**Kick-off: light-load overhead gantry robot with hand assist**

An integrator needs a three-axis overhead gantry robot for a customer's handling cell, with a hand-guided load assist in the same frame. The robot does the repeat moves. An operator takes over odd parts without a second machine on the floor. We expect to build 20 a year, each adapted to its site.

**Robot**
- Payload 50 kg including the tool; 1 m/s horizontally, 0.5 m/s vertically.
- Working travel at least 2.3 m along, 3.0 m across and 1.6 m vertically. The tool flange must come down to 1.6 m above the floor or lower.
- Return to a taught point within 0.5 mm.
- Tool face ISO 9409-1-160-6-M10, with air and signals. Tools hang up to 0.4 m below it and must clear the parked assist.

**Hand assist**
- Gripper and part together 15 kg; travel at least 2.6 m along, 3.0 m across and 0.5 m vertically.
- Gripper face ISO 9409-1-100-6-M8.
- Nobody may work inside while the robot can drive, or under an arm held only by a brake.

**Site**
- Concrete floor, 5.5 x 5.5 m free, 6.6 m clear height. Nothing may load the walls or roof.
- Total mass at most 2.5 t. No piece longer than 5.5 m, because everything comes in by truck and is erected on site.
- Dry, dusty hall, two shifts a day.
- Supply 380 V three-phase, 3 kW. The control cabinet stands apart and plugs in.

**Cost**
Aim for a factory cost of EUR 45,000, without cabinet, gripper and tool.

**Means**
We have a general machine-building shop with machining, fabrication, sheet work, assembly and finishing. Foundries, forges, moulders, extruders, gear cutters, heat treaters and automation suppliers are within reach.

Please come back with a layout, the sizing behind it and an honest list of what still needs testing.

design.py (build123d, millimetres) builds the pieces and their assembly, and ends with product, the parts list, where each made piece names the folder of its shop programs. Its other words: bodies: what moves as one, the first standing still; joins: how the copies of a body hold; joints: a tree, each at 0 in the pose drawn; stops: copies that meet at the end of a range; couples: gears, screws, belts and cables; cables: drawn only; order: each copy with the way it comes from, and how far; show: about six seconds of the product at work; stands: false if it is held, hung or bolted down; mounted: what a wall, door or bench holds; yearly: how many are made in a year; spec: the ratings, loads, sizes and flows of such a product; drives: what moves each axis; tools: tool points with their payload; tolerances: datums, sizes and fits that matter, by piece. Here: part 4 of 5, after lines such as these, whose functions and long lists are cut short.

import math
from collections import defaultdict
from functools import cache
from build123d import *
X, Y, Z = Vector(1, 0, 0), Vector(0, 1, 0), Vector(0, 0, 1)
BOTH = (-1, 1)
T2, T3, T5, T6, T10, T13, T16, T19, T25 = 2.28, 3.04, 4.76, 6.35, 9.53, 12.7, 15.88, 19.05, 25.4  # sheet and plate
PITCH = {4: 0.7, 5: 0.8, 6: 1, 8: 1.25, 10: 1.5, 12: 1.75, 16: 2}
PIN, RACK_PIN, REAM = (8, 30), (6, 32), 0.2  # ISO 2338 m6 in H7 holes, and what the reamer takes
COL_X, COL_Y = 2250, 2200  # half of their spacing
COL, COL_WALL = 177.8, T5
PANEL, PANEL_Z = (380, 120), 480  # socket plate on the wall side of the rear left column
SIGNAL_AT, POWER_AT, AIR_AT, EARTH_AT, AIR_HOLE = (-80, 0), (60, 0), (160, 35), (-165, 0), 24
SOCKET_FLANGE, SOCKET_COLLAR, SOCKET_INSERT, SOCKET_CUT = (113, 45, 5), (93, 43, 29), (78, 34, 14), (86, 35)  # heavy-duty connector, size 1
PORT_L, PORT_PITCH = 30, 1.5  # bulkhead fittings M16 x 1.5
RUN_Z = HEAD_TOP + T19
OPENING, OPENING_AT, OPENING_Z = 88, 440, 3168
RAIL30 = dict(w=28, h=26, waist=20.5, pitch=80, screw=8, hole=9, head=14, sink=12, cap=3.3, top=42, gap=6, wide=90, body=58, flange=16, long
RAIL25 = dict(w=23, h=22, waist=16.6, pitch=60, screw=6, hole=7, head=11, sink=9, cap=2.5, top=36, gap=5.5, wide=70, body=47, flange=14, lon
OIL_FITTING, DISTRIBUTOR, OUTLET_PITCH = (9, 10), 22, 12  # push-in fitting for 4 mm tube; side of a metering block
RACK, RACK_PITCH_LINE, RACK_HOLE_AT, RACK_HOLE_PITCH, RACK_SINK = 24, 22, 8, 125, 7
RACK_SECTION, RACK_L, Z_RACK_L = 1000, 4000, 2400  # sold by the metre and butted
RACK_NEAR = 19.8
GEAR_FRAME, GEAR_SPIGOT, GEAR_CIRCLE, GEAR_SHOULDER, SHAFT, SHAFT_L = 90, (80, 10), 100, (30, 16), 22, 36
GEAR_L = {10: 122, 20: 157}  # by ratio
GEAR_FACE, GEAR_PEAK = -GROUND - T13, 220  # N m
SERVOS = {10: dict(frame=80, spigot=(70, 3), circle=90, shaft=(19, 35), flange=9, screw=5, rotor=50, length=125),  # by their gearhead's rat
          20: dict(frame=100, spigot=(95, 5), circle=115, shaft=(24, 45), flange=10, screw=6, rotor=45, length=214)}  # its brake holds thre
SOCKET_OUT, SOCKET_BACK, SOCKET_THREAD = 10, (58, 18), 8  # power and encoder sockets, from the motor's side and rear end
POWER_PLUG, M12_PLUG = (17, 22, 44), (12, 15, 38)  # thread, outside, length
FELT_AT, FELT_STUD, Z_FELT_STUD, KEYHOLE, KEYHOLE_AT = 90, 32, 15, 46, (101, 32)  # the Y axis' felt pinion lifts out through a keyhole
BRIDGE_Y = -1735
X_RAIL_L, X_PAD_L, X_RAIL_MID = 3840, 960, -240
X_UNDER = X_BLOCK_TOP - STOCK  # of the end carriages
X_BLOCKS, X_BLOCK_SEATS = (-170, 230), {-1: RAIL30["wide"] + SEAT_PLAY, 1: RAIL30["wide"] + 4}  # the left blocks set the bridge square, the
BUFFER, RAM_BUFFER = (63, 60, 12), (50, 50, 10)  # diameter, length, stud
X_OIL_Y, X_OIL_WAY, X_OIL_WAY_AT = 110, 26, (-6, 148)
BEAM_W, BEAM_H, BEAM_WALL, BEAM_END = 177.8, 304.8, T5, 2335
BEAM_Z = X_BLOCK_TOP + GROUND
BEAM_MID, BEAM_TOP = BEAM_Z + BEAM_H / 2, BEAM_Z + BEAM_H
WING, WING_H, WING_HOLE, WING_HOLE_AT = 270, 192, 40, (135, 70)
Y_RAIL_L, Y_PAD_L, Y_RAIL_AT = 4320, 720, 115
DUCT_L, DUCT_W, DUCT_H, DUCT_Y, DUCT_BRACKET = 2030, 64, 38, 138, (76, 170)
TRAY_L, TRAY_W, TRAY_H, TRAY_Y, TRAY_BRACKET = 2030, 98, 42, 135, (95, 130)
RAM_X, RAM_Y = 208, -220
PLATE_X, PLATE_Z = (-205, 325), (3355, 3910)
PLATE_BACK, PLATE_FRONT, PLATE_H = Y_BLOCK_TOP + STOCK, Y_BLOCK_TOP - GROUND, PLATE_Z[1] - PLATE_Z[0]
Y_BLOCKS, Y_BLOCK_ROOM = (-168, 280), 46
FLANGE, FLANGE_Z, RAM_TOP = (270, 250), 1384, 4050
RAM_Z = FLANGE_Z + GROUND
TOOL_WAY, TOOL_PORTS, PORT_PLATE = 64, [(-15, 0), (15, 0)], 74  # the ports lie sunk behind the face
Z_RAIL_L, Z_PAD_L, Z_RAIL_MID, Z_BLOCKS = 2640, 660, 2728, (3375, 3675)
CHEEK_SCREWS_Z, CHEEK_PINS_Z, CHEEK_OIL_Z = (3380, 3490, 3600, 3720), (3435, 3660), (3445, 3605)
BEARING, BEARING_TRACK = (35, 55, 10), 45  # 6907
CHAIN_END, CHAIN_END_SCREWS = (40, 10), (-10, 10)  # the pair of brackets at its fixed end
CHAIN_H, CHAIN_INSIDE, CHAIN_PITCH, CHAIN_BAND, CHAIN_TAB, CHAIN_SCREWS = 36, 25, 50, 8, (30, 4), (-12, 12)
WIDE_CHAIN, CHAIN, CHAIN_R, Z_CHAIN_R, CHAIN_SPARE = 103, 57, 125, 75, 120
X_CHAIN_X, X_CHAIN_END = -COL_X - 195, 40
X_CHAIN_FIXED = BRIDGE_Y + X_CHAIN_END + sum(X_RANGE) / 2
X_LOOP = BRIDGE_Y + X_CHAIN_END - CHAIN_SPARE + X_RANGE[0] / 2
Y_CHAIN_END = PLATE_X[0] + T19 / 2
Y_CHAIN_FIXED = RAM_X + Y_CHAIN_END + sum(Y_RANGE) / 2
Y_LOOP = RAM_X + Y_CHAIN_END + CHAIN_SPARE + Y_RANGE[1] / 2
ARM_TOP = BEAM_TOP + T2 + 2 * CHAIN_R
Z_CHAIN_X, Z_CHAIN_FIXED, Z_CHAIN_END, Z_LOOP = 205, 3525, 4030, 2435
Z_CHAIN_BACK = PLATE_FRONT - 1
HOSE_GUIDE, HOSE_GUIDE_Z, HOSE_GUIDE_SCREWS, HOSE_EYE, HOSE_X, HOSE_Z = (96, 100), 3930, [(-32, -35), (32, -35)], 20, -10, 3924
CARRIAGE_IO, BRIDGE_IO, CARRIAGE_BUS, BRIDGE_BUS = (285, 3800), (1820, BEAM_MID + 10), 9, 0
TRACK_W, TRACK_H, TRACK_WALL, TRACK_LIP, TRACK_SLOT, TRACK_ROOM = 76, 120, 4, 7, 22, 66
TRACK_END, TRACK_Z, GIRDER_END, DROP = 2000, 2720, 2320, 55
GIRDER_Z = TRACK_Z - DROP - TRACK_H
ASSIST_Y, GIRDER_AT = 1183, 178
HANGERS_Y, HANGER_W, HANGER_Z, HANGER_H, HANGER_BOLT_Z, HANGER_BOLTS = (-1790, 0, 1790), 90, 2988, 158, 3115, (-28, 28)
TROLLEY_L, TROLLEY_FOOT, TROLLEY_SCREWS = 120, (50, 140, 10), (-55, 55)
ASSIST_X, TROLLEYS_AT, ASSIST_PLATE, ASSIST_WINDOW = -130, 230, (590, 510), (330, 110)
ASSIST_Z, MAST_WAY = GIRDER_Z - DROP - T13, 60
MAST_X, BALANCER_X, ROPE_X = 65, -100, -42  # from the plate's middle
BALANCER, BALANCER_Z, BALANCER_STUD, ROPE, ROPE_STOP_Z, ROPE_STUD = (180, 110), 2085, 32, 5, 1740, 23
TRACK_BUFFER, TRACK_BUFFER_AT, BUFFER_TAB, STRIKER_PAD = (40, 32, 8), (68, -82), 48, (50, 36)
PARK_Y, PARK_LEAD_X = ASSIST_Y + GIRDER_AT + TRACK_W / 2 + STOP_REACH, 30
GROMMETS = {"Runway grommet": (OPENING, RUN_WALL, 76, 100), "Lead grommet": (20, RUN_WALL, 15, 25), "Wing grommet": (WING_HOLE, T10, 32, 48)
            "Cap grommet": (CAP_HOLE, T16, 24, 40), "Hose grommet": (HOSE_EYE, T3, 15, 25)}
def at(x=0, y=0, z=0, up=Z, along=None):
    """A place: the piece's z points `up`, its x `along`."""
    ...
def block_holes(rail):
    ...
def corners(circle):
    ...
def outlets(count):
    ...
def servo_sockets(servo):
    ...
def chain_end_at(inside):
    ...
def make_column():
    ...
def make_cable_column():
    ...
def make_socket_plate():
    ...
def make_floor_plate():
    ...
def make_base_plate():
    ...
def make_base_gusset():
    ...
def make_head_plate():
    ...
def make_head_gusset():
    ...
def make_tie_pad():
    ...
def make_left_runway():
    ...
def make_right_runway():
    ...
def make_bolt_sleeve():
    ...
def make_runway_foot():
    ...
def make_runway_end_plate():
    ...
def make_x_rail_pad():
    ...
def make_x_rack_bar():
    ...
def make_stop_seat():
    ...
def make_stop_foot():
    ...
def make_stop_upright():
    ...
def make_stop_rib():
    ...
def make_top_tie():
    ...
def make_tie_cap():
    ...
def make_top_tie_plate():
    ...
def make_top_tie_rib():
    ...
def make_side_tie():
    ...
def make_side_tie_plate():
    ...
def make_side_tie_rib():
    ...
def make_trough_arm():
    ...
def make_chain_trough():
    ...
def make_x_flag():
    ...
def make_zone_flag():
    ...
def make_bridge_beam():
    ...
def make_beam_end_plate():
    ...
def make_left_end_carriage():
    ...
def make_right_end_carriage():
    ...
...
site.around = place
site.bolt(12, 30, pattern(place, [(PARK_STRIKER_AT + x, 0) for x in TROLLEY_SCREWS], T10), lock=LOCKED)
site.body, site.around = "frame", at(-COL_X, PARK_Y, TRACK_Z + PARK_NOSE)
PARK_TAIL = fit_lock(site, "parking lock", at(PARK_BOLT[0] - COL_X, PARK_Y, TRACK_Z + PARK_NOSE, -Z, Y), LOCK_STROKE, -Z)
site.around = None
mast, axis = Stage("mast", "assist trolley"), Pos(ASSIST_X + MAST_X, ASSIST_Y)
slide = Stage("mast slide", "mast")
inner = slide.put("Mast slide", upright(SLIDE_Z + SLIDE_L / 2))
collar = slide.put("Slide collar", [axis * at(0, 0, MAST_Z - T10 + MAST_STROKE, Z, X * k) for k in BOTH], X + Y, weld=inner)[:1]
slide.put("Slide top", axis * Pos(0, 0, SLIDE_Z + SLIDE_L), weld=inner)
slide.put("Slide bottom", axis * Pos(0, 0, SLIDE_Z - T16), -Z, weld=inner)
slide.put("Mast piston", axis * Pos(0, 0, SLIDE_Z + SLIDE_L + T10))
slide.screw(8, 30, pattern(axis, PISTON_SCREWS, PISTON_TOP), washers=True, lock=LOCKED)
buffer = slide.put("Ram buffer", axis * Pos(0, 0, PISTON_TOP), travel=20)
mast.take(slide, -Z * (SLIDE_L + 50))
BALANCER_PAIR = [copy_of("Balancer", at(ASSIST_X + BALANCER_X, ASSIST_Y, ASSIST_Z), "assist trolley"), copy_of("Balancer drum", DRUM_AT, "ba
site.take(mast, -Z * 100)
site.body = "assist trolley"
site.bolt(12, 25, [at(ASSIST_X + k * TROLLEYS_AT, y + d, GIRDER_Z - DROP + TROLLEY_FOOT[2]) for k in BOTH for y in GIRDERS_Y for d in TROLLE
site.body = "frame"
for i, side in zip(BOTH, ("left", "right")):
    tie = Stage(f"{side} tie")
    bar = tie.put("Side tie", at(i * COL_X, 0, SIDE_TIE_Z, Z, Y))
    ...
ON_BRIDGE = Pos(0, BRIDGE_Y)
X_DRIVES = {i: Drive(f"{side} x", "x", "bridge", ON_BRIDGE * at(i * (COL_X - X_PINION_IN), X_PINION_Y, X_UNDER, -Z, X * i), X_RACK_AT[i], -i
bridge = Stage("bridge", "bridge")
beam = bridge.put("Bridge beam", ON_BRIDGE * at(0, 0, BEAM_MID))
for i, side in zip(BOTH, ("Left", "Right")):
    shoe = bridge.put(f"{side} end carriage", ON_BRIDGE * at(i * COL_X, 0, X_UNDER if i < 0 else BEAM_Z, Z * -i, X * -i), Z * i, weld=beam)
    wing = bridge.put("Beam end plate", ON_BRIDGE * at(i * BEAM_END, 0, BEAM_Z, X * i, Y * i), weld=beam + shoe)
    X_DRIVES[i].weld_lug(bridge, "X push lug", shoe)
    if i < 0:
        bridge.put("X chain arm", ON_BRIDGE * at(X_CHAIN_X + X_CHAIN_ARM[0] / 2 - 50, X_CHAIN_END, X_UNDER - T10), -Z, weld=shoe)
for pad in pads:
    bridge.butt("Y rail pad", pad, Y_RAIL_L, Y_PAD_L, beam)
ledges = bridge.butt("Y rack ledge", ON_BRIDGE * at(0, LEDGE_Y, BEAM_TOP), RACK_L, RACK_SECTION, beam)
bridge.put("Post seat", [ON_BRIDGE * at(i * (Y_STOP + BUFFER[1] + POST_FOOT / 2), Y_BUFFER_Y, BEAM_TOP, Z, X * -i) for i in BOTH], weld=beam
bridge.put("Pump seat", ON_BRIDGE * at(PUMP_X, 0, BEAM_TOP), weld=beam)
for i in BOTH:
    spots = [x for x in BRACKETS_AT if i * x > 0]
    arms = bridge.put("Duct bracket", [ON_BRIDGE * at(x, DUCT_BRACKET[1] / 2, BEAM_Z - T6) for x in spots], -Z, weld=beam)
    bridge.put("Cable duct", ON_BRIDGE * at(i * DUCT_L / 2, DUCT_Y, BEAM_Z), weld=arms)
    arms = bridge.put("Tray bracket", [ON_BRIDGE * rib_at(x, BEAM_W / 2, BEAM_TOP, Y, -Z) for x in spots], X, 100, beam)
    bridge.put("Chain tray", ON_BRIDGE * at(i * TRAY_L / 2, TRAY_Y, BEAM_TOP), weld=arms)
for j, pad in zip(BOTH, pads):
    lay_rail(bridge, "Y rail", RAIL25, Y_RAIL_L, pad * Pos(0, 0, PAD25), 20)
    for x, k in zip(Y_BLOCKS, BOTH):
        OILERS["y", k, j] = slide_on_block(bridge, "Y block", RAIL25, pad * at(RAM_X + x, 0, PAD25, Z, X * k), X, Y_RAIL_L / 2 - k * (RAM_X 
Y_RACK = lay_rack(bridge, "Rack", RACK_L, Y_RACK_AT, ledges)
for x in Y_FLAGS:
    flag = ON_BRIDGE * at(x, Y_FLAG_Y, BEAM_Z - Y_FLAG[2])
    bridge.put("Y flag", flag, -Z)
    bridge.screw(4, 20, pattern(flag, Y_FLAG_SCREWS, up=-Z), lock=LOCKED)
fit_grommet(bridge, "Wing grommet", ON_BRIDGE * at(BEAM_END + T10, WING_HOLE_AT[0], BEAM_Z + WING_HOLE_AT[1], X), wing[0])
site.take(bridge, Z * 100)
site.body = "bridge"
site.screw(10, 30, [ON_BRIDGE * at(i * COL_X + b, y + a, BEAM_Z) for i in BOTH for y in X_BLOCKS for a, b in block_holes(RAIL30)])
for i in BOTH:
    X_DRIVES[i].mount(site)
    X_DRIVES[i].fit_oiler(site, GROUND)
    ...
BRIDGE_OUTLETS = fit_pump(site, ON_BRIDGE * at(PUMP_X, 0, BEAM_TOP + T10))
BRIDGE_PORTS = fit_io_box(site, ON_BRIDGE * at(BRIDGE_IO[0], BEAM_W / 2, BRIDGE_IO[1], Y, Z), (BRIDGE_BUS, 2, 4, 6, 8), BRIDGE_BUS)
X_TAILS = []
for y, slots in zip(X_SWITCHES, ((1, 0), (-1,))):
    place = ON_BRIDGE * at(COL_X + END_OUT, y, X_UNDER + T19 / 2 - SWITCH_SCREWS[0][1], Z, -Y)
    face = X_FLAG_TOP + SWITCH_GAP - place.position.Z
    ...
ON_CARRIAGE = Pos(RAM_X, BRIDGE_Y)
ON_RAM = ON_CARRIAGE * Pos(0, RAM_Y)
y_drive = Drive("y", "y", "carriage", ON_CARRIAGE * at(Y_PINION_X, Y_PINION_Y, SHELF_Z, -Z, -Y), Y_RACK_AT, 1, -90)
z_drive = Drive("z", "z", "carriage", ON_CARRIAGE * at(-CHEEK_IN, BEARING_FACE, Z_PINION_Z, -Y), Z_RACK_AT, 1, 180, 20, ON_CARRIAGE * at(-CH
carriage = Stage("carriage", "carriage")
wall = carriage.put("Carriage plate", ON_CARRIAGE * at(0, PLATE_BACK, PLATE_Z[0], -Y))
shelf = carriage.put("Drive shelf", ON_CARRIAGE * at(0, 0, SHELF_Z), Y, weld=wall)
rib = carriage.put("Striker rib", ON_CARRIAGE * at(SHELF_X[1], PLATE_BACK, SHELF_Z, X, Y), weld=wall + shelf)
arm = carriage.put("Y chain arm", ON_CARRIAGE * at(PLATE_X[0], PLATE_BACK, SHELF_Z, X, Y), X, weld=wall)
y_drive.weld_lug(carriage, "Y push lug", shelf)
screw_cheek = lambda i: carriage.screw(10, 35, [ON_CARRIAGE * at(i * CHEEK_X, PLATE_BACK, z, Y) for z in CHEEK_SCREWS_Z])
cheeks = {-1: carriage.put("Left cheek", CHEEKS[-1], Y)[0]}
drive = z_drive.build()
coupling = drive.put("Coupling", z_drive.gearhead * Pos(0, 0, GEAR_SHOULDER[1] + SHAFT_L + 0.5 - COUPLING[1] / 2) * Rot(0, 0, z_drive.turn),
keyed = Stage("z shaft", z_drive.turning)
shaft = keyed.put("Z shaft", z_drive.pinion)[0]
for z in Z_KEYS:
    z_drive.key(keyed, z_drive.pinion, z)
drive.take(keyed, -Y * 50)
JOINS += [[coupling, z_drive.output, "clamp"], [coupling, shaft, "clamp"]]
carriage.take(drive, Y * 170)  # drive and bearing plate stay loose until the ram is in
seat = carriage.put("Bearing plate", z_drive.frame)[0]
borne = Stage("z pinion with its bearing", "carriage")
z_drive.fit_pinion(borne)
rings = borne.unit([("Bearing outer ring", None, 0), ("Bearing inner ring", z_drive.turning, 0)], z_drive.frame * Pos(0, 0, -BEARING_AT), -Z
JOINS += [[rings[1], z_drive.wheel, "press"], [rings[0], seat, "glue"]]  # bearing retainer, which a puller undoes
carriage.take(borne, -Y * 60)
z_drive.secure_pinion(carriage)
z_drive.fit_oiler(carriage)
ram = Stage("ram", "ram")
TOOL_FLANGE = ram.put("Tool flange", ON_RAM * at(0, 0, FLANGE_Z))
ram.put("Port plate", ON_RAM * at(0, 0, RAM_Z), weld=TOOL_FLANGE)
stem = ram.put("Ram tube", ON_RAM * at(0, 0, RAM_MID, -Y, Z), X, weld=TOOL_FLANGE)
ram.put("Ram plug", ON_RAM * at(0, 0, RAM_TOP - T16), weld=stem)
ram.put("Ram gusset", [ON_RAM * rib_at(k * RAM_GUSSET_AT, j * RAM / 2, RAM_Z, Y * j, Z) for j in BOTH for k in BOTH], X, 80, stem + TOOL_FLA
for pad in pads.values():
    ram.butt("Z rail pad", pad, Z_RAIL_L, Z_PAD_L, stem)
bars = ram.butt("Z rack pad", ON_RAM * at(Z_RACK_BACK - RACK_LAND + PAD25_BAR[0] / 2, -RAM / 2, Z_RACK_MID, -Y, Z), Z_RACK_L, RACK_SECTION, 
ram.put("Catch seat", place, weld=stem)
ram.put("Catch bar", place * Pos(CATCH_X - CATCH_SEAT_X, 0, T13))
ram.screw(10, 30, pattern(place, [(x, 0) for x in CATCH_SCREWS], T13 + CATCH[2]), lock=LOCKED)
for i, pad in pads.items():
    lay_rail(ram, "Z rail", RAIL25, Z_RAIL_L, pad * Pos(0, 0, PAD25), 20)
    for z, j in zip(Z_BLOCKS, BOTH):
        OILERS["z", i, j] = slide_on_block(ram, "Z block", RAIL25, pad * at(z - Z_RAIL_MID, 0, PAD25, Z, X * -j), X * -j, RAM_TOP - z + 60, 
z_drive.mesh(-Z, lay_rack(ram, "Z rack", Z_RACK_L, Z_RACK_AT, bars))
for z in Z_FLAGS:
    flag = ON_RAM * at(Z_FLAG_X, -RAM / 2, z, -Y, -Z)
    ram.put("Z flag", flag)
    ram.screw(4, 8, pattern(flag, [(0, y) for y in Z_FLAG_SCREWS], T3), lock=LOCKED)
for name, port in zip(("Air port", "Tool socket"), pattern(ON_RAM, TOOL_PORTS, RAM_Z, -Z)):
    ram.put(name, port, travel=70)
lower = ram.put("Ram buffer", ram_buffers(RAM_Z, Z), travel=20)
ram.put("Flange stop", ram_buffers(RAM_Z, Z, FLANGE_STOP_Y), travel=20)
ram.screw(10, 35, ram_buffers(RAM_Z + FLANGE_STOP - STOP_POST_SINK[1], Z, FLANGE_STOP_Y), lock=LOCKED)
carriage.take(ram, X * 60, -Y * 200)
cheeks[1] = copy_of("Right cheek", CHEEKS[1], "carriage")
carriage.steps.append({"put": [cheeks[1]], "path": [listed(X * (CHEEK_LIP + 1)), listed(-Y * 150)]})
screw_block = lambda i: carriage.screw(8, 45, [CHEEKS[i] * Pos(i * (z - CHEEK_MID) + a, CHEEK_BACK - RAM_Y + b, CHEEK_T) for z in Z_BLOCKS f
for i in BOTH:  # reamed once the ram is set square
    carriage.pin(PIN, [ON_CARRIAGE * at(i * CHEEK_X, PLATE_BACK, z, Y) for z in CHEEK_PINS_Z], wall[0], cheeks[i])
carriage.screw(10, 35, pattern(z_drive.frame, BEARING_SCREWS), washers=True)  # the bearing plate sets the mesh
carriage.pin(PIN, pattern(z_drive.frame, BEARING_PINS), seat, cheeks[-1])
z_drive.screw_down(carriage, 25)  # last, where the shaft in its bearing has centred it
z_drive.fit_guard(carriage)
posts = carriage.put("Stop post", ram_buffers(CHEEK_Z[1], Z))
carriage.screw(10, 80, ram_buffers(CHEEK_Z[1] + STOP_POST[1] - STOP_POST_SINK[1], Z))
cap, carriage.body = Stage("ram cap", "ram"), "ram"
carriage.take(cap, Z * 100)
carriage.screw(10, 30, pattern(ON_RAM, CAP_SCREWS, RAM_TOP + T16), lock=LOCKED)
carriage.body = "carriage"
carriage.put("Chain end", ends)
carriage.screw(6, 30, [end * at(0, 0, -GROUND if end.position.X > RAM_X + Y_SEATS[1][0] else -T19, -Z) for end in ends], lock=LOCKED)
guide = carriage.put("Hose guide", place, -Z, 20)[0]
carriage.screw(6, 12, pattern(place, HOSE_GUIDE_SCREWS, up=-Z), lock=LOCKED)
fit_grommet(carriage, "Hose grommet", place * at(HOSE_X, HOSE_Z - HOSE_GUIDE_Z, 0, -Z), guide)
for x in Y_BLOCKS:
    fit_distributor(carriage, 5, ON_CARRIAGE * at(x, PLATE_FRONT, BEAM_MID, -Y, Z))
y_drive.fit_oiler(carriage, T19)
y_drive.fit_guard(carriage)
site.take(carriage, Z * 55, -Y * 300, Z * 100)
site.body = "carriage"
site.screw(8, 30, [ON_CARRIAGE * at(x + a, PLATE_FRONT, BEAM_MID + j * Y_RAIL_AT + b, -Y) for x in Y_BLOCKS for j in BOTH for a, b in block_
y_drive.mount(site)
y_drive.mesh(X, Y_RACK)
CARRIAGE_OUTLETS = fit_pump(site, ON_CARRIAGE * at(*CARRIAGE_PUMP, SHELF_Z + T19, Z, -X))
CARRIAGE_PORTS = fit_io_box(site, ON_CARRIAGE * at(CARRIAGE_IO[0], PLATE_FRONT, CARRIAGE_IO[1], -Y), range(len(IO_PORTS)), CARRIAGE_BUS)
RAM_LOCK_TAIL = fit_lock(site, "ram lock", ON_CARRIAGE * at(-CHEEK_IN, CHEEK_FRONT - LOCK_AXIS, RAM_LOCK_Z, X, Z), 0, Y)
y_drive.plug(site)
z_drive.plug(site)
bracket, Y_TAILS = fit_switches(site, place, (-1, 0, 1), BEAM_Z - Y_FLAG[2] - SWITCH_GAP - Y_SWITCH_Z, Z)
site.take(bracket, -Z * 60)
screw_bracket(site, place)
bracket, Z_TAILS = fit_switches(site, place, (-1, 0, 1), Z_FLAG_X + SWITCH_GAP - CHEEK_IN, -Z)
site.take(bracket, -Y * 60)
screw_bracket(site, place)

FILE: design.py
# ---- Energy chains: (place, inside width, radius, length of the fixed run, of the moving run, the two bodies)
CHAINS = {
    "X chain": (at(X_CHAIN_X, X_LOOP, X_UNDER + CHAIN_H / 2 - CHAIN_R, Z, -Y), WIDE_CHAIN, CHAIN_R, X_CHAIN_FIXED - X_LOOP, BRIDGE_Y + X_CHAIN_END - X_LOOP, "frame", "bridge"),
    "Y chain": (ON_BRIDGE * at(Y_LOOP, TRAY_Y, ARM_TOP + CHAIN_H / 2 - CHAIN_R), CHAIN, CHAIN_R, Y_LOOP - Y_CHAIN_FIXED, Y_LOOP - RAM_X - Y_CHAIN_END, "bridge", "carriage"),
    "Z chain": (ON_CARRIAGE * at(Z_CHAIN_X, Z_CHAIN_BACK - CHAIN_H / 2 - Z_CHAIN_R, Z_LOOP, -Y, -Z), CHAIN, Z_CHAIN_R, Z_CHAIN_FIXED - Z_LOOP, Z_CHAIN_END - Z_LOOP, "carriage", "ram"),
}
for name, (place, inside, radius, fixed, moving, still, carried) in CHAINS.items():
    if name != "Z chain":  # the fixed end is screwed to the walls of its tray
        site.body = still
        ends = [place * at(-fixed, k * chain_end_at(inside), -radius - CHAIN_H / 2, Z, X * k) for k in BOTH]
        site.put("Chain end", ends)
        site.screw(6, 12, [end * at(x, CHAIN_END[1] / 2 + T2, CHAIN_H / 2 + 4, Y) for end in ends for x in CHAIN_END_SCREWS], lock=LOCKED)
    site.body = carried
    site.steps.append({"put": [copy_of(name, place, carried)], "in_place": "threaded"})  # laid in link by link
    site.screw(6, 12, pattern(place, [(-moving, y) for y in CHAIN_SCREWS], radius - CHAIN_H / 2 + CHAIN_TAB[1]), lock=LOCKED)


# ================================================================ Cables, air and oil lines
# They are tied to the combs at both ends of each chain; the ties, and the clips between chain and plug, are left out
def lay(d, finish, *corners):
    """corners: (body, point) or (body, point, bend radius); each corner is rounded at 3.5 diameters."""
    points, through = [Vector(corner[1]) for corner in corners], []
    for k, (corner, point) in enumerate(zip(corners, points)):
        before = (point - points[k - 1]).normalized() if k else None
        after = (points[k + 1] - point).normalized() if k + 1 < len(points) else None
        if before is None or after is None or before.dot(after) > 0.99999:
            stations = [(point, before or after)]
        else:
            reach = (corner[2] if len(corner) > 2 else 3.5 * d) * math.tan(math.acos(before.dot(after)) / 2)
            stations = [(point - before * reach, before), (point + after * reach, after)]
        for spot, way in stations:
            if not through or (spot - Vector(through[-1][1])).length > 1:
                through.append([corner[0], listed(spot), listed(way)])
    CABLES.append({"d": d, "finish": finish, "through": through})


def on_bridge(*points):
    return [("bridge", (x, BRIDGE_Y + y, z)) for x, y, z in points]


def on_carriage(*points):
    return [("carriage", (RAM_X + x, BRIDGE_Y + y, z)) for x, y, z in points]


def spot(place, origin):
    return tuple(place.position - origin.position)


def through_chain(name, across):
    place, _, r, fixed, moving, still, carried = CHAINS[name]
    point = lambda x, z: (place * Pos(x, across, z)).position
    return [(still, point(-fixed, -r)), (carried, point(r, -r), r), (carried, point(r, r), r), (carried, point(-moving, r))]


def from_socket(socket, a, b):
    """From the back of a socket to its place (a, b) in the column's bundle."""
    return [(-COL_X - COL / 2 - T16 + SOCKET_INSERT[2], COL_Y + b, PANEL_Z + socket[0] - a), (-COL_X + a, COL_Y + b, PANEL_Z + socket[0] - a)]


def from_air_port(a, b):
    x, y, z = (ON_PANEL * Pos(*AIR_AT, -PORT_L)).position
    return [(x, y, z), (-COL_X + a, y, z), (-COL_X + a, y, z + 150), (-COL_X + a, COL_Y + b, z + 300)]


def to_bridge(lane):
    """Two layers of six up the column and along the runway, then twelve abreast through the X chain. Gives the way and its x."""
    a, b, across = (lane // 2 - 2.5) * 9, (lane % 2 - 0.5) * 9, (lane - 5.5) * 8.4
    chain = through_chain("X chain", across)
    low = chain[0][1].Z
    start = from_air_port(a, b) if lane == AIR_LANE else from_socket(POWER_AT if lane in POWER_LANES else SIGNAL_AT, a, b)
    way = [*start, (-COL_X + a, COL_Y + b, OPENING_Z + b), (-COL_X + a, OPENING_AT - a, OPENING_Z + b),
           (X_CHAIN_X + a, OPENING_AT - a, OPENING_Z + b), (X_CHAIN_X + a, OPENING_AT - 120, OPENING_Z + b), (X_CHAIN_X + across, OPENING_AT - 380, low)]
    return [("frame", point) for point in way] + chain + on_bridge((X_CHAIN_X + across, RISER_Y, chain[-1][1].Z)), X_CHAIN_X + across


def to_carriage(lane):
    """Over the bridge's left end into the tray and through the Y chain. Gives the way and its y."""
    way, x = to_bridge(lane + 1)
    across = (lane - 2.5) * 9
    y, high, low = TRAY_Y + across, BEAM_TOP + 22, BEAM_TOP + T2 + 5
    way += on_bridge((x, RISER_Y, BEAM_Z + 70), (x, y, BEAM_Z + 200), (x, y, high), (-TRAY_L - 120, y, high), (-TRAY_L + 80, y, low), (Y_CHAIN_FIXED - 200, y, low), (Y_CHAIN_FIXED - 70, y, BEAM_TOP + T2 + CHAIN_H / 2))
    return way + through_chain("Y chain", across), y


def along_duct(lane, y, end):
    """Between the beam and the left motor, down into the duct and along it."""
    way, x = to_bridge(lane)
    high, down = BEAM_Z + 190 + 10 * (11 - lane), -TRAY_L + 12 + 10 * (11 - lane)
    return way + on_bridge((x, RISER_Y, high), (down, RISER_Y, high), (down, y, DUCT_Z), (end, y, DUCT_Z))


def to_tool(way, across, port):
    """Down the Z chain, over the ram's cap and down inside the ram."""
    chain = through_chain("Z chain", across)
    end, high, hole = chain[-1][1], RAM_TOP + 56 + across / 2, ON_RAM.position + Vector(across * 0.6, 0, 0)
    inside = [(end.X, end.Y, high), (hole.X, hole.Y, high), (hole.X, hole.Y, RAM_Z + 300), (RAM_X + port[0], hole.Y, RAM_Z + 120), (RAM_X + port[0], hole.Y, RAM_Z + PORT_L)]
    return way + chain + [("ram", point) for point in inside]


POWER_LANES, AIR_LANE = (1, 5, 7, 9), 3
RISER_Y, DUCT_Z, EXIT_Z = 111, BEAM_Z + T2 + 4.5, ARM_TOP + CHAIN_H / 2
POWER, ENCODER, BUS, LEAD, AIR, OIL = (8, "black rubber"), (6, "black rubber"), (7, "dark grey plastic"), (4, "dark grey plastic"), (8, "#2a62b8 plastic"), (4, "#d8d2b8 plastic")
CONTROL, SAFETY_ROPE = (5, "dark grey plastic"), (5, "zinc steel")

for k, kind in enumerate((POWER, ENCODER)):
    way, x = to_bridge(7 + k)  # left X motor
    px, py, pz = spot(X_DRIVES[-1].leads[k], ON_BRIDGE)
    lay(*kind, *way, *on_bridge((x, RISER_Y, BEAM_Z + 70), (x, 320, pz - 60), (x, 320, pz), (px, 320, pz), (px, py, pz)))
    px, py, pz = spot(X_DRIVES[1].leads[k], ON_BRIDGE)  # right X motor
    y, x = DUCT_Y - 20 + 10 * k, DUCT_L - 30 - 14 * k
    lay(*kind, *along_duct(9 + k, y, x), *on_bridge((x, y, pz), (x, 320, pz), (px, 320, pz), (px, py, pz)))
    way, y = to_carriage(k)  # Y motor
    px, py, pz = spot(y_drive.leads[k], ON_CARRIAGE)
    x = PLATE_X[0] - 45 - 10 * k
    lay(*kind, *way, *on_carriage((x, y, EXIT_Z), (x, 32, pz), (x + 200, 32, pz), (x + 320, 48, pz), (px + 45, 48, pz), (px + 45, py, pz), (px, py, pz)))
    way, y = to_carriage(4 + k)  # Z motor and its brake
    px, py, pz = spot(z_drive.leads[k], ON_CARRIAGE)
    lay(*kind, *way, *on_carriage((PLATE_X[0] - 55, y, EXIT_Z), (PLATE_X[0] - 55, py, pz), (px, py, pz)))

px, py, pz = spot(BRIDGE_PORTS[BRIDGE_BUS], ON_BRIDGE)
lay(*BUS, *along_duct(11, DUCT_Y + 2, px), *on_bridge((px, DUCT_Y + 2, BEAM_Z + 55), (px, py + 45, pz - 50), (px, py + 45, pz), (px, py, pz)))
way, x = to_bridge(0)
px, py, pz = spot(BRIDGE_OUTLETS[1], ON_BRIDGE)
lay(*CONTROL, *way, *on_bridge((x, RISER_Y, pz + 45), (px, RISER_Y, pz + 45), (px, RISER_Y, pz), (px, py, pz)))

BEHIND_RAM = PLATE_BACK + 12
way, y = to_carriage(3)
px, py, pz = spot(CARRIAGE_PORTS[CARRIAGE_BUS], ON_CARRIAGE)
x, z = PLATE_X[0] - 82, PLATE_Z[1] + 26
lay(*BUS, *way, *on_carriage((x, y, EXIT_Z), (x, BEHIND_RAM, z), (px, BEHIND_RAM, z), (px, py - 45, z), (px, py - 45, pz), (px, py, pz)))
way, y = to_carriage(AIR_LANE - 1)
x, z, chain_y = PLATE_X[0] - 70, HOSE_Z, Z_CHAIN_BACK - CHAIN_H / 2
lay(*AIR, *to_tool(way + on_carriage((x, y, EXIT_Z), (x, BEHIND_RAM + 8, z), (Z_CHAIN_X + HOSE_X, BEHIND_RAM + 8, z), (Z_CHAIN_X + HOSE_X, chain_y, z)), HOSE_X, TOOL_PORTS[0]))
px, py, pz = spot(CARRIAGE_PORTS[6], ON_CARRIAGE)
lay(*ENCODER, *to_tool(on_carriage((px, py, pz), (px, py - 30, pz), (Z_CHAIN_X - HOSE_X, py - 30, pz), (Z_CHAIN_X - HOSE_X, chain_y, pz - 50)), -HOSE_X, TOOL_PORTS[1]))
(ox, oy, oz), (px, py, pz) = spot(CARRIAGE_OUTLETS[1], ON_CARRIAGE), spot(CARRIAGE_PORTS[8], ON_CARRIAGE)
lay(*CONTROL, *on_carriage((ox, oy, oz), (ox, oy - 40, oz), (px, oy - 40, oz), (px, py - 30, oz), (px, py - 30, pz), (px, py, pz)))

for k, (a, b) in enumerate(((-5, 5), (-5, -5), (5, 5), (5, -5))):  # switch leads
    (tx, ty, tz), (px, py, pz) = spot(X_TAILS[k], ON_BRIDGE), spot(BRIDGE_PORTS[2 + 2 * k], ON_BRIDGE)
    y, z = WING_HOLE_AT[0] + a, BEAM_Z + WING_HOLE_AT[1] + b
    lay(*LEAD, *on_bridge((tx, ty, tz), (tx, ty, z), (tx, y, z), (BEAM_END - 40, y, z), (BEAM_END - 120, y - 24, z), (px, y - 24, z), (px, py + 25, z), (px, py + 25, pz), (px, py, pz)))
for k in range(3):
    (tx, ty, tz), (px, py, pz) = spot(Y_TAILS[k], ON_CARRIAGE), spot(CARRIAGE_PORTS[5 - 2 * k], ON_CARRIAGE)
    y, z = py - 36 + 6 * k, tz - 32 + 6 * k
    lay(*LEAD, *on_carriage((tx, ty, tz), (tx, ty, z), (px, ty, z), (px, y, z), (px, y, pz), (px, py, pz)))
    (tx, ty, tz), (px, py, pz) = spot(Z_TAILS[k], ON_CARRIAGE), spot(CARRIAGE_PORTS[4 - 2 * k], ON_CARRIAGE)
    y = py - 36 + 6 * k
    lay(*LEAD, *on_carriage((tx, ty, tz), (tx + 30, ty, tz), (tx + 30, y, tz), (px, y, tz), (px, y, pz), (px, py, pz)))

(tx, ty, tz), x, z, (a, b) = PARK_TAIL.position, -COL_X + PARK_LEAD_X, RUN_Z + 30, (31.5, -4.5)  # the locks
way = [(tx, ty, tz), (tx, ty, RUN_Z - 160), (x, ty, RUN_Z - 60), (x, ty, z), (-COL_X + a, COL_Y + b, z), *reversed(from_socket(SIGNAL_AT, a, b))]
lay(*CONTROL, *[("frame", point) for point in way])
(tx, ty, tz), (px, py, pz), x, z = spot(RAM_LOCK_TAIL, ON_CARRIAGE), spot(CARRIAGE_PORTS[7], ON_CARRIAGE), PLATE_X[1] + 35, PLATE_Z[1] + 37
lay(*CONTROL, *on_carriage((tx, ty, tz), (tx - 25, ty, tz), (tx - 25, ty, z), (tx - 25, BEHIND_RAM, z), (x, BEHIND_RAM, z), (x, py - 30, z), (x, py - 30, pz), (px, py - 30, pz), (px, py, pz)))

# Oil: each of the pumps' outlets feeds a distributor, and that its blocks and one felt pinion
OUTLET_TOP = DISTRIBUTOR + OIL_FITTING[1]
inlet_at = lambda count: (count * OUTLET_PITCH + DISTRIBUTOR) / 2 + OIL_FITTING[1]
for i, outlet in zip(BOTH, BRIDGE_OUTLETS[::-2]):
    on_end = lambda *points: on_bridge(*[(i * (COL_X - x), y, BEAM_Z + z) for x, y, z in points])
    (ox, oy, oz), x, z, turn = spot(outlet, ON_BRIDGE), inlet_at(3) + 17, BEAM_Z + 85, DUCT_L - 12
    if i < 0:
        way = [(ox, oy, oz), (ox, 180, oz), (x - COL_X, 180, oz)]
    else:
        way = [(ox, oy, oz), (ox, 242, oz), (ox, 242, z), (-turn, 242, z), (-turn, DUCT_Y + 18, z), (-turn, DUCT_Y + 18, DUCT_Z), (turn, DUCT_Y + 18, DUCT_Z), (turn, DUCT_Y + 18, z), (turn, 242, z), (COL_X - x, 242, z), (COL_X - x, 180, z)]
    lay(*OIL, *on_bridge(*way), *on_end((x, 180, DISTRIBUTOR / 2), (x, X_OIL_Y, DISTRIBUTOR / 2), (inlet_at(3), X_OIL_Y, DISTRIBUTOR / 2)))
    rise = lambda x, y: on_end((x, X_OIL_Y, OUTLET_TOP), (x, X_OIL_Y, OUTLET_TOP + 18), (x, y, OUTLET_TOP + 18))
    for x, block in zip(outlets(3), X_BLOCKS):
        (_, fy, fz), y = spot(OILERS["x", i, block], ON_BRIDGE), X_OIL_WAY_AT[1]
        lay(*OIL, *rise(x, y), *on_end((x, y, fz - BEAM_Z), *([(x, y - 50, fz - BEAM_Z), (0, 0, fz - BEAM_Z)] if x else []), (0, fy, fz - BEAM_Z)))
    fx, fy, fz = spot(X_DRIVES[i].felt * Pos(0, 0, -FELT_STUD), ON_BRIDGE)
    lay(*OIL, *rise(outlets(3)[2], fy), *on_bridge((fx, fy, BEAM_Z + OUTLET_TOP + 18), (fx, fy, fz)))
for i, x, outlet in zip(BOTH, Y_BLOCKS, CARRIAGE_OUTLETS[::-2]):
    (ox, oy, oz), y, z, out = spot(outlet, ON_CARRIAGE), PLATE_FRONT - DISTRIBUTOR / 2, BEAM_MID + inlet_at(5), PLATE_FRONT - OUTLET_TOP - 17
    edge = PLATE_X[1] + 20
    way = [(ox, oy - 30, oz), (x, oy - 30, oz), (x, y, oz - 45)] if i < 0 else [(ox, oy - 30, oz), (edge, oy - 30, oz), (edge, y, oz - 60), (edge, y, z + 18), (x, y, z + 18)]
    lay(*OIL, *on_carriage((ox, oy, oz), *way, (x, y, z)))
    leave = lambda k, y: [(x, PLATE_FRONT - OUTLET_TOP, BEAM_MID + outlets(5)[k]), (x, y, BEAM_MID + outlets(5)[k])]
    for j, k, hole in zip(BOTH, (0, 3), CHEEK_OIL_Z):
        (fx, fy, fz), way = spot(OILERS["y", i, j], ON_CARRIAGE), leave(k, out)
        lay(*OIL, *on_carriage(*way, (fx + i * 20, out, way[1][2]), (fx + i * 20, out, fz), (fx + i * 20, fy, fz), (fx, fy, fz)))
        fx, fy, fz = spot(OILERS["z", i, j], ON_CARRIAGE)
        lay(*OIL, *on_carriage(*leave(k - j, fy), (x, fy, hole), (fx, fy, hole), (fx, fy, fz)))
    way = leave(4, out)
    if i < 0:
        fx, fy, fz = spot(z_drive.felt * Pos(0, 0, RACK_NEAR + RACK + 3.2), ON_CARRIAGE)
        lay(*OIL, *on_carriage(*way, (x, out, fz - 200), (x - 17, out, fz - 140), (x - 17, out, fz), (x - 17, fy - 25, fz), (fx, fy - 25, fz), (fx, fy, fz)))
    else:
        (fx, fy, fz), z = spot(y_drive.felt * Pos(0, 0, -FELT_STUD), ON_CARRIAGE), PLATE_Z[1] + 15
        lay(*OIL, *on_carriage(*way, (edge - 9, out, way[1][2]), (edge - 9, out, z), (edge - 9, -100, z), (fx, -100, z), (fx, fy, z), (fx, fy, fz)))

lay(ROPE, "black plastic", *[(body, (ASSIST_X + ROPE_X, ASSIST_Y, z)) for body, z in (("balancer drum", BALANCER_Z), ("assist trolley", BALANCER_Z - 140), ("mast", ROPE_STOP_Z + 66))])

# Slack safety ropes on the balancer, the assist's trolleys and the end hangers; their thimbles and clips are left out
on_assist = lambda *points: [("assist trolley", (ASSIST_X + x, ASSIST_Y + y, z)) for x, y, z in points]
x, z = BALANCER_X - 45, BALANCER_Z + 60
lay(*SAFETY_ROPE, *on_assist((x, 20, z + 25), (x, 50, z + 25), (x - 50, 70, z + 120), (x - 50, 70, ASSIST_Z)))
for i in BOTH:
    for j in BOTH:
        x, y, z = i * (TROLLEYS_AT + 18), j * (ASSIST_PLATE[1] / 2 + 10), GIRDER_Z - 22
        lay(*SAFETY_ROPE, *on_assist((i * 180, y - j * 25, ASSIST_Z), (i * 180, y - j * 25, ASSIST_Z - 40), (i * 250, y, ASSIST_Z - 140), (i * 330, y, ASSIST_Z - 50), (i * 310, y, z), (x, y - j * 35, z), (x, j * (GIRDER_AT + 6), z)))
        x, y = i * (COL_X + 25), j * HANGERS_Y[-1]
        lay(*SAFETY_ROPE, *[("frame", (x, y + j * a, z)) for a, z in ((30, HANGER_Z), (30, HANGER_Z - 40), (90, HANGER_Z - 110), (170, HANGER_Z - 70), (170, TRACK_Z + TRACK_H))])
    y, z = GIRDERS_Y[0], TRACK_Z - 22
    lay(*SAFETY_ROPE, *[("assist bridge", (i * (COL_X - a), y - b, z - c)) for a, b, c in ((0, TROLLEY_FOOT[0] / 2, 0), (0, 75, 0), (90, 85, 150), (190, 80, 70), (190, TRACK_W / 2, 70))])

def copies(name, piece):
    return [(place, piece) for place in PLACES[name]]


if __name__ == "__main__":
    assembly = Compound(children=[
        *[place * piece for place, piece in copies("Floor plate", make_floor_plate())],  # Floor plate
        *[place * piece for place, piece in copies("Base plate", make_base_plate())],  # Base plate
        *[place * piece for place, piece in copies("Column", make_column())],  # Column
        *[place * piece for place, piece in copies("Head plate", make_head_plate())],  # Head plate
        *[place * piece for place, piece in copies("Base gusset", make_base_gusset())],  # Base gusset
        *[place * piece for place, piece in copies("Head gusset", make_head_gusset())],  # Head gusset
        *[place * piece for place, piece in copies("Tie pad", make_tie_pad())],  # Tie pad
        *[place * piece for place, piece in copies("Cable column", make_cable_column())],  # Cable column
        *[place * piece for place, piece in copies("Socket plate", make_socket_plate())],  # Socket plate
        *[place * piece for place, piece in copies("Signal socket", make_base_socket())],  # Signal socket
        *[place * piece for place, piece in copies("Power socket", make_base_socket())],  # Power socket
        *[place * piece for place, piece in copies("Air port", make_bulkhead())],  # Air port
        *[place * piece for place, piece in copies("Left runway", make_left_runway())],  # Left runway
        *[place * piece for place, piece in copies("Runway foot", make_runway_foot())],  # Runway foot
        *[place * piece for place, piece in copies("Runway end plate", make_runway_end_plate())],  # Runway end plate
        *[place * piece for place, piece in copies("X rail pad", make_x_rail_pad())],  # X rail pad
        *[place * piece for place, piece in copies("X rack bar", make_x_rack_bar())],  # X rack bar
        *[place * piece for place, piece in copies("Stop seat", make_stop_seat())],  # Stop seat
        *[place * piece for place, piece in copies("Bolt sleeve", make_bolt_sleeve())],  # Bolt sleeve
        *[place * piece for place, piece in copies("Trough arm", make_trough_arm())],  # Trough arm
        *[place * piece for place, piece in copies("Chain trough", make_chain_trough())],  # Chain trough
        *[place * piece for place, piece in copies("Runway grommet", make_grommet(*GROMMETS["Runway grommet"]))],  # Runway grommet
        *[place * piece for place, piece in copies("Lead grommet", make_grommet(*GROMMETS["Lead grommet"]))],  # Lead grommet
        *[place * piece for place, piece in copies("X rail", make_rail(RAIL30, X_RAIL_L))],  # X rail
        *[place * piece for place, piece in copies("Rail cap M8", make_rail_cap(RAIL30))],  # Rail cap M8
        *[place * piece for place, piece in copies("Rack", make_rack(RACK_L))],  # Rack
        *[place * piece for place, piece in copies("X block", make_block(RAIL30))],  # X block
        *[place * piece for place, piece in copies("Stop foot", make_stop_foot())],  # Stop foot
        *[place * piece for place, piece in copies("Stop upright", make_stop_upright())],  # Stop upright
        *[place * piece for place, piece in copies("Stop rib", make_stop_rib())],  # Stop rib
        *[place * piece for place, piece in copies("Right runway", make_right_runway())],  # Right runway
        *[place * piece for place, piece in copies("X flag", make_x_flag())],  # X flag
        *[place * piece for place, piece in copies("Zone flag", make_zone_flag())],  # Zone flag
        *[place * piece for place, piece in copies("Top tie", make_top_tie())],  # Top tie
        *[place * piece for place, piece in copies("Tie cap", make_tie_cap())],  # Tie cap
        *[place * piece for place, piece in copies("Top tie plate", make_top_tie_plate())],  # Top tie plate
        *[place * piece for place, piece in copies("Top tie rib", make_top_tie_rib())],  # Top tie rib
        *[place * piece for place, piece in copies("Hanger floor", make_hanger_floor())],  # Hanger floor
        *[place * piece for place, piece in copies("Hanger side", make_hanger_side())],  # Hanger side
        *[place * piece for place, piece in copies("Assist track", make_assist_track())],  # Assist track
        *[place * piece for place, piece in copies("Slot nut", make_slot_nut())],  # Slot nut
        *[place * piece for place, piece in copies("Trolley", make_trolley(True))],  # Trolley
        *[place * piece for place, piece in copies("Floating trolley", make_trolley(False))],  # Floating trolley
        *[place * piece for place, piece in copies("Festoon trolley", make_festoon_trolley())],  # Festoon trolley
        *[place * piece for place, piece in copies("End cap", make_end_cap())],  # End cap
        *[place * piece for place, piece in copies("Assist girder", make_assist_girder())],  # Assist girder
        *[place * piece for place, piece in copies("Girder spacer", make_girder_spacer())],  # Girder spacer
        *[place * piece for place, piece in copies("Track stop", make_track_stop())],  # Track stop
        *[place * piece for place, piece in copies("Buffer tab", make_buffer_tab())],  # Buffer tab
        *[place * piece for place, piece in copies("Track buffer", make_buffer(*TRACK_BUFFER))],  # Track buffer
        *[place * piece for place, piece in copies("Park striker", make_park_striker())],  # Park striker
        *[place * piece for place, piece in copies("Lock", make_lock())],  # Lock
        *[place * piece for place, piece in copies("Lock bolt", make_lock_bolt())],  # Lock bolt
        *[place * piece for place, piece in copies("Proximity switch", make_switch())],  # Proximity switch
        *[place * piece for place, piece in copies("Zone switch", make_switch())],  # Zone switch
        *[place * piece for place, piece in copies("Switch nut", nut(12, 6))],  # Switch nut
        *[place * piece for place, piece in copies("Assist plate", make_assist_plate())],  # Assist plate
        *[place * piece for place, piece in copies("Mast sleeve", make_mast_sleeve())],  # Mast sleeve
        *[place * piece for place, piece in copies("Mast gusset", make_mast_gusset())],  # Mast gusset
        *[place * piece for place, piece in copies("Striker pad", make_striker_pad())],  # Striker pad
        *[place * piece for place, piece in copies("Sleeve floor", make_sleeve_floor())],  # Sleeve floor
        *[place * piece for place, piece in copies("Mast tube", make_mast_tube())],  # Mast tube
        *[place * piece for place, piece in copies("Mast flange", make_mast_flange())],  # Mast flange
        *[place * piece for place, piece in copies("Mast slide", make_mast_slide())],  # Mast slide
        *[place * piece for place, piece in copies("Slide collar", make_slide_collar())],  # Slide collar
        *[place * piece for place, piece in copies("Slide top", make_slide_top())],  # Slide top
        *[place * piece for place, piece in copies("Slide bottom", make_slide_bottom())],  # Slide bottom
        *[place * piece for place, piece in copies("Mast piston", make_mast_piston())],  # Mast piston
        *[place * piece for place, piece in copies("Mast guide", make_mast_guide())],  # Mast guide
        *[place * piece for place, piece in copies("Rope arm", make_rope_arm())],  # Rope arm
        *[place * piece for place, piece in copies("Mast foot", make_mast_foot())],  # Mast foot
        *[place * piece for place, piece in copies("Balancer", make_balancer())],  # Balancer
        *[place * piece for place, piece in copies("Balancer drum", make_balancer_drum())],  # Balancer drum
        *[place * piece for place, piece in copies("Rope end", make_rope_end())],  # Rope end
        *[place * piece for place, piece in copies("Side tie", make_side_tie())],  # Side tie
        *[place * piece for place, piece in copies("Side tie plate", make_side_tie_plate())],  # Side tie plate
        *[place * piece for place, piece in copies("Side tie rib", make_side_tie_rib())],  # Side tie rib
        *[place * piece for place, piece in copies("Bridge beam", make_bridge_beam())],  # Bridge beam
        *[place * piece for place, piece in copies("Left end carriage", make_left_end_carriage())],  # Left end carriage
        *[place * piece for place, piece in copies("Beam end plate", make_beam_end_plate())],  # Beam end plate
        *[place * piece for place, piece in copies("X push lug", make_push_lug())],  # X push lug
        *[place * piece for place, piece in copies("X chain arm", make_x_chain_arm())],  # X chain arm
        *[place * piece for place, piece in copies("Right end carriage", make_right_end_carriage())],  # Right end carriage
        *[place * piece for place, piece in copies("Y rail pad", make_y_rail_pad())],  # Y rail pad
        *[place * piece for place, piece in copies("Y rack ledge", make_y_rack_ledge())],  # Y rack ledge
        *[place * piece for place, piece in copies("Post seat", make_post_seat())],  # Post seat
        *[place * piece for place, piece in copies("Pump seat", make_pump_seat())],  # Pump seat
        *[place * piece for place, piece in copies("Duct bracket", make_duct_bracket())],  # Duct bracket
        *[place * piece for place, piece in copies("Cable duct", make_cable_duct())],  # Cable duct
        *[place * piece for place, piece in copies("Tray bracket", make_tray_bracket())],  # Tray bracket
        *[place * piece for place, piece in copies("Chain tray", make_chain_tray())],  # Chain tray
        *[place * piece for place, piece in copies("Y rail", make_rail(RAIL25, Y_RAIL_L))],  # Y rail
        *[place * piece for place, piece in copies("Rail cap M6", make_rail_cap(RAIL25))],  # Rail cap M6
        *[place * piece for place, piece in copies("Y block", make_block(RAIL25))],  # Y block
        *[place * piece for place, piece in copies("Y flag", make_y_flag())],  # Y flag
        *[place * piece for place, piece in copies("Wing grommet", make_grommet(*GROMMETS["Wing grommet"]))],  # Wing grommet
        *[place * piece for place, piece in copies("Gearhead", make_gearhead(10))],  # Gearhead
        *[place * piece for place, piece in copies("Gearhead output", make_gearhead_output())],  # Gearhead output
        *[place * piece for place, piece in copies("Gearhead input", make_gearhead_input(10))],  # Gearhead input
        *[place * piece for place, piece in copies("Drive plate", make_drive_plate())],  # Drive plate
        *[place * piece for place, piece in copies("Servo", make_servo(SERVOS[10]))],  # Servo
        *[place * piece for place, piece in copies("Servo rotor", make_servo_rotor(SERVOS[10]))],  # Servo rotor
        *[place * piece for place, piece in copies("Key", make_key())],  # Key
        *[place * piece for place, piece in copies("Pinion", make_pinion())],  # Pinion
        *[place * piece for place, piece in copies("End washer", make_end_washer())],  # End washer
        *[place * piece for place, piece in copies("Felt axle", make_felt_axle(FELT_STUD))],  # Felt axle
        *[place * piece for place, piece in copies("Felt pinion", make_felt_pinion())],  # Felt pinion
        *[place * piece for place, piece in copies("Pinion guard", make_pinion_guard())],  # Pinion guard
        *[place * piece for place, piece in copies("Power plug", make_plug(*POWER_PLUG))],  # Power plug
        *[place * piece for place, piece in copies("M12 plug", make_plug(*M12_PLUG))],  # M12 plug
        *[place * piece for place, piece in copies("Bus plug", make_plug(*M12_PLUG))],  # Bus plug
        *[place * piece for place, piece in copies("Buffer post", make_buffer_post())],  # Buffer post
        *[place * piece for place, piece in copies("Post rib", make_post_rib())],  # Post rib
        *[place * piece for place, piece in copies("Buffer", make_buffer(*BUFFER))],  # Buffer
        *[place * piece for place, piece in copies("Oil tank", make_pump_tank())],  # Oil tank
        *[place * piece for place, piece in copies("Oil pump", make_pump_head())],  # Oil pump
        *[place * piece for place, piece in copies("Oil distributor 3", make_distributor(3))],  # Oil distributor 3
        *[place * piece for place, piece in copies("Oil distributor 5", make_distributor(5))],  # Oil distributor 5
        *[place * piece for place, piece in copies("IO box", make_io_box())],  # IO box
        *[place * piece for place, piece in copies("Socket cap", make_socket_cap())],  # Socket cap
        *[place * piece for place, piece in copies("Switch bracket", make_switch_bracket())],  # Switch bracket
        *[place * piece for place, piece in copies("Carriage plate", make_carriage_plate())],  # Carriage plate
        *[place * piece for place, piece in copies("Drive shelf", make_drive_shelf())],  # Drive shelf
        *[place * piece for place, piece in copies("Striker rib", make_striker_rib())],  # Striker rib
        *[place * piece for place, piece in copies("Y chain arm", make_y_chain_arm())],  # Y chain arm
        *[place * piece for place, piece in copies("Y push lug", make_push_lug())],  # Y push lug
        *[place * piece for place, piece in copies("Left cheek", make_left_cheek())],  # Left cheek
        *[place * piece for place, piece in copies("Z gearhead", make_gearhead(20))],  # Z gearhead
        *[place * piece for place, piece in copies("Z gearhead output", make_gearhead_output())],  # Z gearhead output
        *[place * piece for place, piece in copies("Z gearhead input", make_gearhead_input(20))],  # Z gearhead input
        *[place * piece for place, piece in copies("Brake servo", make_servo(SERVOS[20]))],  # Brake servo
        *[place * piece for place, piece in copies("Brake servo rotor", make_servo_rotor(SERVOS[20]))],  # Brake servo rotor
        *[place * piece for place, piece in copies("Coupling", make_coupling())],  # Coupling
        *[place * piece for place, piece in copies("Z shaft", make_z_shaft())],  # Z shaft
        *[place * piece for place, piece in copies("Bearing plate", make_bearing_plate())],  # Bearing plate
        *[place * piece for place, piece in copies("Bearing outer ring", make_bearing_ring(BEARING_TRACK + 0.06, BEARING[1]))],  # Bearing outer ring
        *[place * piece for place, piece in copies("Bearing inner ring", make_bearing_ring(BEARING[0], BEARING_TRACK))],  # Bearing inner ring
        *[place * piece for place, piece in copies("Z felt axle", make_felt_axle(Z_FELT_STUD))],  # Z felt axle
        *[place * piece for place, piece in copies("Z felt pinion", make_felt_pinion())],  # Z felt pinion
        *[place * piece for place, piece in copies("Ram tube", make_ram_tube())],  # Ram tube
        *[place * piece for place, piece in copies("Port plate", make_port_plate())],  # Port plate
        *[place * piece for place, piece in copies("Tool flange", make_tool_flange())],  # Tool flange
        *[place * piece for place, piece in copies("Ram plug", make_ram_plug())],  # Ram plug
        *[place * piece for place, piece in copies("Ram gusset", make_ram_gusset())],  # Ram gusset
        *[place * piece for place, piece in copies("Z rail pad", make_z_rail_pad())],  # Z rail pad
        *[place * piece for place, piece in copies("Z rack pad", make_z_rack_pad())],  # Z rack pad
        *[place * piece for place, piece in copies("Short rack pad", make_short_rack_pad())],  # Short rack pad
        *[place * piece for place, piece in copies("Catch seat", make_catch_seat())],  # Catch seat
        *[place * piece for place, piece in copies("Catch bar", make_catch_bar())],  # Catch bar
        *[place * piece for place, piece in copies("Z rail", make_rail(RAIL25, Z_RAIL_L))],  # Z rail
        *[place * piece for place, piece in copies("Z block", make_block(RAIL25))],  # Z block
        *[place * piece for place, piece in copies("Z rack", make_rack(Z_RACK_L))],  # Z rack
        *[place * piece for place, piece in copies("Z flag", make_z_flag())],  # Z flag
        *[place * piece for place, piece in copies("Tool socket", make_bulkhead())],  # Tool socket
        *[place * piece for place, piece in copies("Ram buffer", make_buffer(*RAM_BUFFER))],  # Ram buffer
        *[place * piece for place, piece in copies("Right cheek", make_right_cheek())],  # Right cheek
        *[place * piece for place, piece in copies("Stop post", make_stop_post())],  # Stop post
        *[place * piece for place, piece in copies("Flange stop", make_flange_stop())],  # Flange stop
        *[place * piece for place, piece in copies("Ram cap", make_ram_cap())],  # Ram cap
        *[place * piece for place, piece in copies("Cap grommet", make_grommet(*GROMMETS["Cap grommet"]))],  # Cap grommet
        *[place * piece for place, piece in copies("Z chain bracket", make_z_chain_bracket())],  # Z chain bracket
        *[place * piece for place, piece in copies("Chain end", make_chain_end())],  # Chain end
        *[place * piece for place, piece in copies("Hose guide", make_hose_guide())],  # Hose guide
        *[place * piece for place, piece in copies("Hose grommet", make_grommet(*GROMMETS["Hose grommet"]))],  # Hose grommet
        *[place * piece for place, piece in copies("X chain", make_chain(*CHAINS["X chain"][1:5]))],  # X chain
        *[place * piece for place, piece in copies("Y chain", make_chain(*CHAINS["Y chain"][1:5]))],  # Y chain
        *[place * piece for place, piece in copies("Z chain", make_chain(*CHAINS["Z chain"][1:5]))],  # Z chain
        *[place * piece for place, piece in copies("Anchor M16x85", rod(16, 85))],  # Anchor M16x85
        *[place * piece for place, piece in copies("Bolt M10x30", hex_bolt(10, 30))],  # Bolt M10x30
        *[place * piece for place, piece in copies("Bolt M10x90", hex_bolt(10, 90))],  # Bolt M10x90
        *[place * piece for place, piece in copies("Bolt M12x25", hex_bolt(12, 25))],  # Bolt M12x25
        *[place * piece for place, piece in copies("Bolt M12x25, thread lock", hex_bolt(12, 25))],  # Bolt M12x25, thread lock
        *[place * piece for place, piece in copies("Bolt M12x30", hex_bolt(12, 30))],  # Bolt M12x30
        *[place * piece for place, piece in copies("Bolt M12x30, thread lock", hex_bolt(12, 30))],  # Bolt M12x30, thread lock
        *[place * piece for place, piece in copies("Bolt M12x80", hex_bolt(12, 80))],  # Bolt M12x80
        *[place * piece for place, piece in copies("Bolt M12x160", hex_bolt(12, 160))],  # Bolt M12x160
        *[place * piece for place, piece in copies("Bolt M16x50", hex_bolt(16, 50))],  # Bolt M16x50
        *[place * piece for place, piece in copies("Bolt M16x70", hex_bolt(16, 70))],  # Bolt M16x70
        *[place * piece for place, piece in copies("Bolt M16x80", hex_bolt(16, 80))],  # Bolt M16x80
        *[place * piece for place, piece in copies("Cap screw M4x8, thread lock", cap_screw(4, 8))],  # Cap screw M4x8, thread lock
        *[place * piece for place, piece in copies("Cap screw M4x12", cap_screw(4, 12))],  # Cap screw M4x12
        *[place * piece for place, piece in copies("Cap screw M4x20, thread lock", cap_screw(4, 20))],  # Cap screw M4x20, thread lock
        *[place * piece for place, piece in copies("Cap screw M4x30, thread lock", cap_screw(4, 30))],  # Cap screw M4x30, thread lock
        *[place * piece for place, piece in copies("Cap screw M5x20", cap_screw(5, 20))],  # Cap screw M5x20
        *[place * piece for place, piece in copies("Cap screw M6x12, thread lock", cap_screw(6, 12))],  # Cap screw M6x12, thread lock
        *[place * piece for place, piece in copies("Cap screw M6x14, nylon patch", cap_screw(6, 14))],  # Cap screw M6x14, nylon patch
        *[place * piece for place, piece in copies("Cap screw M6x16", cap_screw(6, 16))],  # Cap screw M6x16
        *[place * piece for place, piece in copies("Cap screw M6x20", cap_screw(6, 20))],  # Cap screw M6x20
        *[place * piece for place, piece in copies("Cap screw M6x25", cap_screw(6, 25))],  # Cap screw M6x25
        *[place * piece for place, piece in copies("Cap screw M6x30, thread lock", cap_screw(6, 30))],  # Cap screw M6x30, thread lock
        *[place * piece for place, piece in copies("Cap screw M8x20, thread lock", cap_screw(8, 20))],  # Cap screw M8x20, thread lock
        *[place * piece for place, piece in copies("Cap screw M8x25", cap_screw(8, 25))],  # Cap screw M8x25
        *[place * piece for place, piece in copies("Cap screw M8x30", cap_screw(8, 30))],  # Cap screw M8x30
        *[place * piece for place, piece in copies("Cap screw M8x30, thread lock", cap_screw(8, 30))],  # Cap screw M8x30, thread lock
        *[place * piece for place, piece in copies("Cap screw M8x45", cap_screw(8, 45))],  # Cap screw M8x45
        *[place * piece for place, piece in copies("Cap screw M10x30", cap_screw(10, 30))],  # Cap screw M10x30
        *[place * piece for place, piece in copies("Cap screw M10x30, thread lock", cap_screw(10, 30))],  # Cap screw M10x30, thread lock
        *[place * piece for place, piece in copies("Cap screw M10x35", cap_screw(10, 35))],  # Cap screw M10x35
        *[place * piece for place, piece in copies("Cap screw M10x35, thread lock", cap_screw(10, 35))],  # Cap screw M10x35, thread lock
        *[place * piece for place, piece in copies("Cap screw M10x80", cap_screw(10, 80))],  # Cap screw M10x80
        *[place * piece for place, piece in copies("Cap screw M16x180, thread lock", cap_screw(16, 180))],  # Cap screw M16x180, thread lock
        *[place * piece for place, piece in copies("Dowel pin 6x32", dowel_pin(*RACK_PIN))],  # Dowel pin 6x32
        *[place * piece for place, piece in copies("Dowel pin 8x30", dowel_pin(*PIN))],  # Dowel pin 8x30
        *[place * piece for place, piece in copies("Earth bolt M8x16", hex_bolt(8, 16))],  # Earth bolt M8x16
        *[place * piece for place, piece in copies("Lock nut M8", lock_nut(8))],  # Lock nut M8
        *[place * piece for place, piece in copies("Lock nut M12", lock_nut(12))],  # Lock nut M12
        *[place * piece for place, piece in copies("Nut M10", nut(10))],  # Nut M10
        *[place * piece for place, piece in copies("Nut M12", nut(12))],  # Nut M12
        *[place * piece for place, piece in copies("Nut M16", nut(16))],  # Nut M16
        *[place * piece for place, piece in copies("Rod M10x460", rod(10, 460))],  # Rod M10x460
        *[place * piece for place, piece in copies("Rod M16x210", rod(16, 210))],  # Rod M16x210

        *[place * piece for place, piece in copies("Stud M16x85", rod(16, 85))],  # Stud M16x85
        *[place * piece for place, piece in copies("Washer M8", washer(8))],  # Washer M8
        *[place * piece for place, piece in copies("Washer M10", washer(10))],  # Washer M10
        *[place * piece for place, piece in copies("Washer M12", washer(12))],  # Washer M12
        *[place * piece for place, piece in copies("Washer M16", washer(16))],  # Washer M16
    ])


# ================================================================ The product
STEEL, GREY, YELLOW, BLACK, ZINC = "mild steel S235", "#d5d3cc paint", "#e8a60c paint", "black paint", "zinc steel"


def made(finish, *names, material=STEEL, folder=None):
    return {name: {"folder": folder or name.lower().replace(" ", "_"), "material": material, "finish": finish} for name in names}


def bought(sold_as, material, finish, grams, *threads, **words):
    return {"bought": sold_as, "material": material, "finish": finish, "grams": grams, **({"threads": [t for group in threads for t in group]} if threads else {}), **words}


def thread(d, places, depth, male=False, pitch=None):
    """Threads that run from `places` into the piece, against each place's z."""
    return [{"male": male, "d": d, "pitch": pitch or PITCH[d], "from": listed(place.position), "to": listed((place * Pos(0, 0, -depth)).position)} for place in places]


def standard(name):
    kind, size = name.split(",")[0].rsplit(" ", 1)
    norm, finish = {"Cap screw": ("ISO4762", "blackened steel"), "Bolt": ("ISO4017", "blackened steel"), "Nut": ("ISO4032", "blackened steel"), "Washer": ("ISO7089", ZINC),
                    "Earth bolt": ("ISO4017", ZINC), "Anchor": ("ROD", "#b9a55a paint"), "Stud": ("ROD", "blackened steel"), "Rod": ("ROD", ZINC),
                    "Lock nut": ("ISO7040", ZINC), "Dowel pin": ("ISO2338", "ground steel")}[kind]
    return {"bought": f"{norm} {size}", "finish": finish}


def guide_unit(axis, size, rail, length, rating, grams_a_metre, block_grams):
    sold_as = f"profile rail and carriage {size}, flanged, with oil fitting, {length} long, {rating} kN"
    return {f"{axis} rail": bought(sold_as, "bearing steel", "ground steel", round(grams_a_metre * length / 1000)),
            f"{axis} block": bought(sold_as, "bearing steel", "ground steel", block_grams, thread(rail["tap"], pattern(Pos(), block_holes(rail), rail["top"]), rail["flange"]))}


def gearhead_unit(name, ratio, grams):
    sold_as = f"planetary gearbox, 90 frame, {ratio}:1, 110 N m rated, {GEAR_PEAK} N m peak, sealed, with its output bearings, and adapter and clamp hub for a {SERVOS[ratio]['shaft'][0]} shaft"
    faces = thread(6, pattern(Pos(), corners(GEAR_CIRCLE)), 12), thread(SERVOS[ratio]["screw"], pattern(Pos(), corners(SERVOS[ratio]["circle"]), -GEAR_L[ratio], -Z), 14)
    return {name: bought(sold_as, "steel", "satin aluminium", grams, *faces),
            f"{name} output": bought(sold_as, "steel", "bright steel", 700, thread(8, [Pos(0, 0, GEAR_SHOULDER[1] + SHAFT_L)], 19)),
            f"{name} input": bought(sold_as, "steel", "bright steel", 300)}


def servo_unit(name, sold_as, servo, grams, rotor_grams):
    sockets = [thread(plug[0], [socket * Pos(0, 0, SOCKET_THREAD)], SOCKET_THREAD, True, 1) for plug, socket in zip((POWER_PLUG, M12_PLUG), servo_sockets(servo))]
    return {name: bought(sold_as, "aluminium", "black paint", grams, *sockets), f"{name} rotor": bought(sold_as, "steel", "bright steel", rotor_grams)}


def felt_unit(name, stud, grams):
    sold_as = f"felt oiling pinion, module 2, 18 teeth, left hand, on its axle with a stud M10 x {stud}"
    return {f"{name} axle": bought(sold_as, "steel", ZINC, grams, thread(10, [Pos()], stud, True)), f"{name} pinion": bought(sold_as, "felt", "#b08a4a felt", 12)}
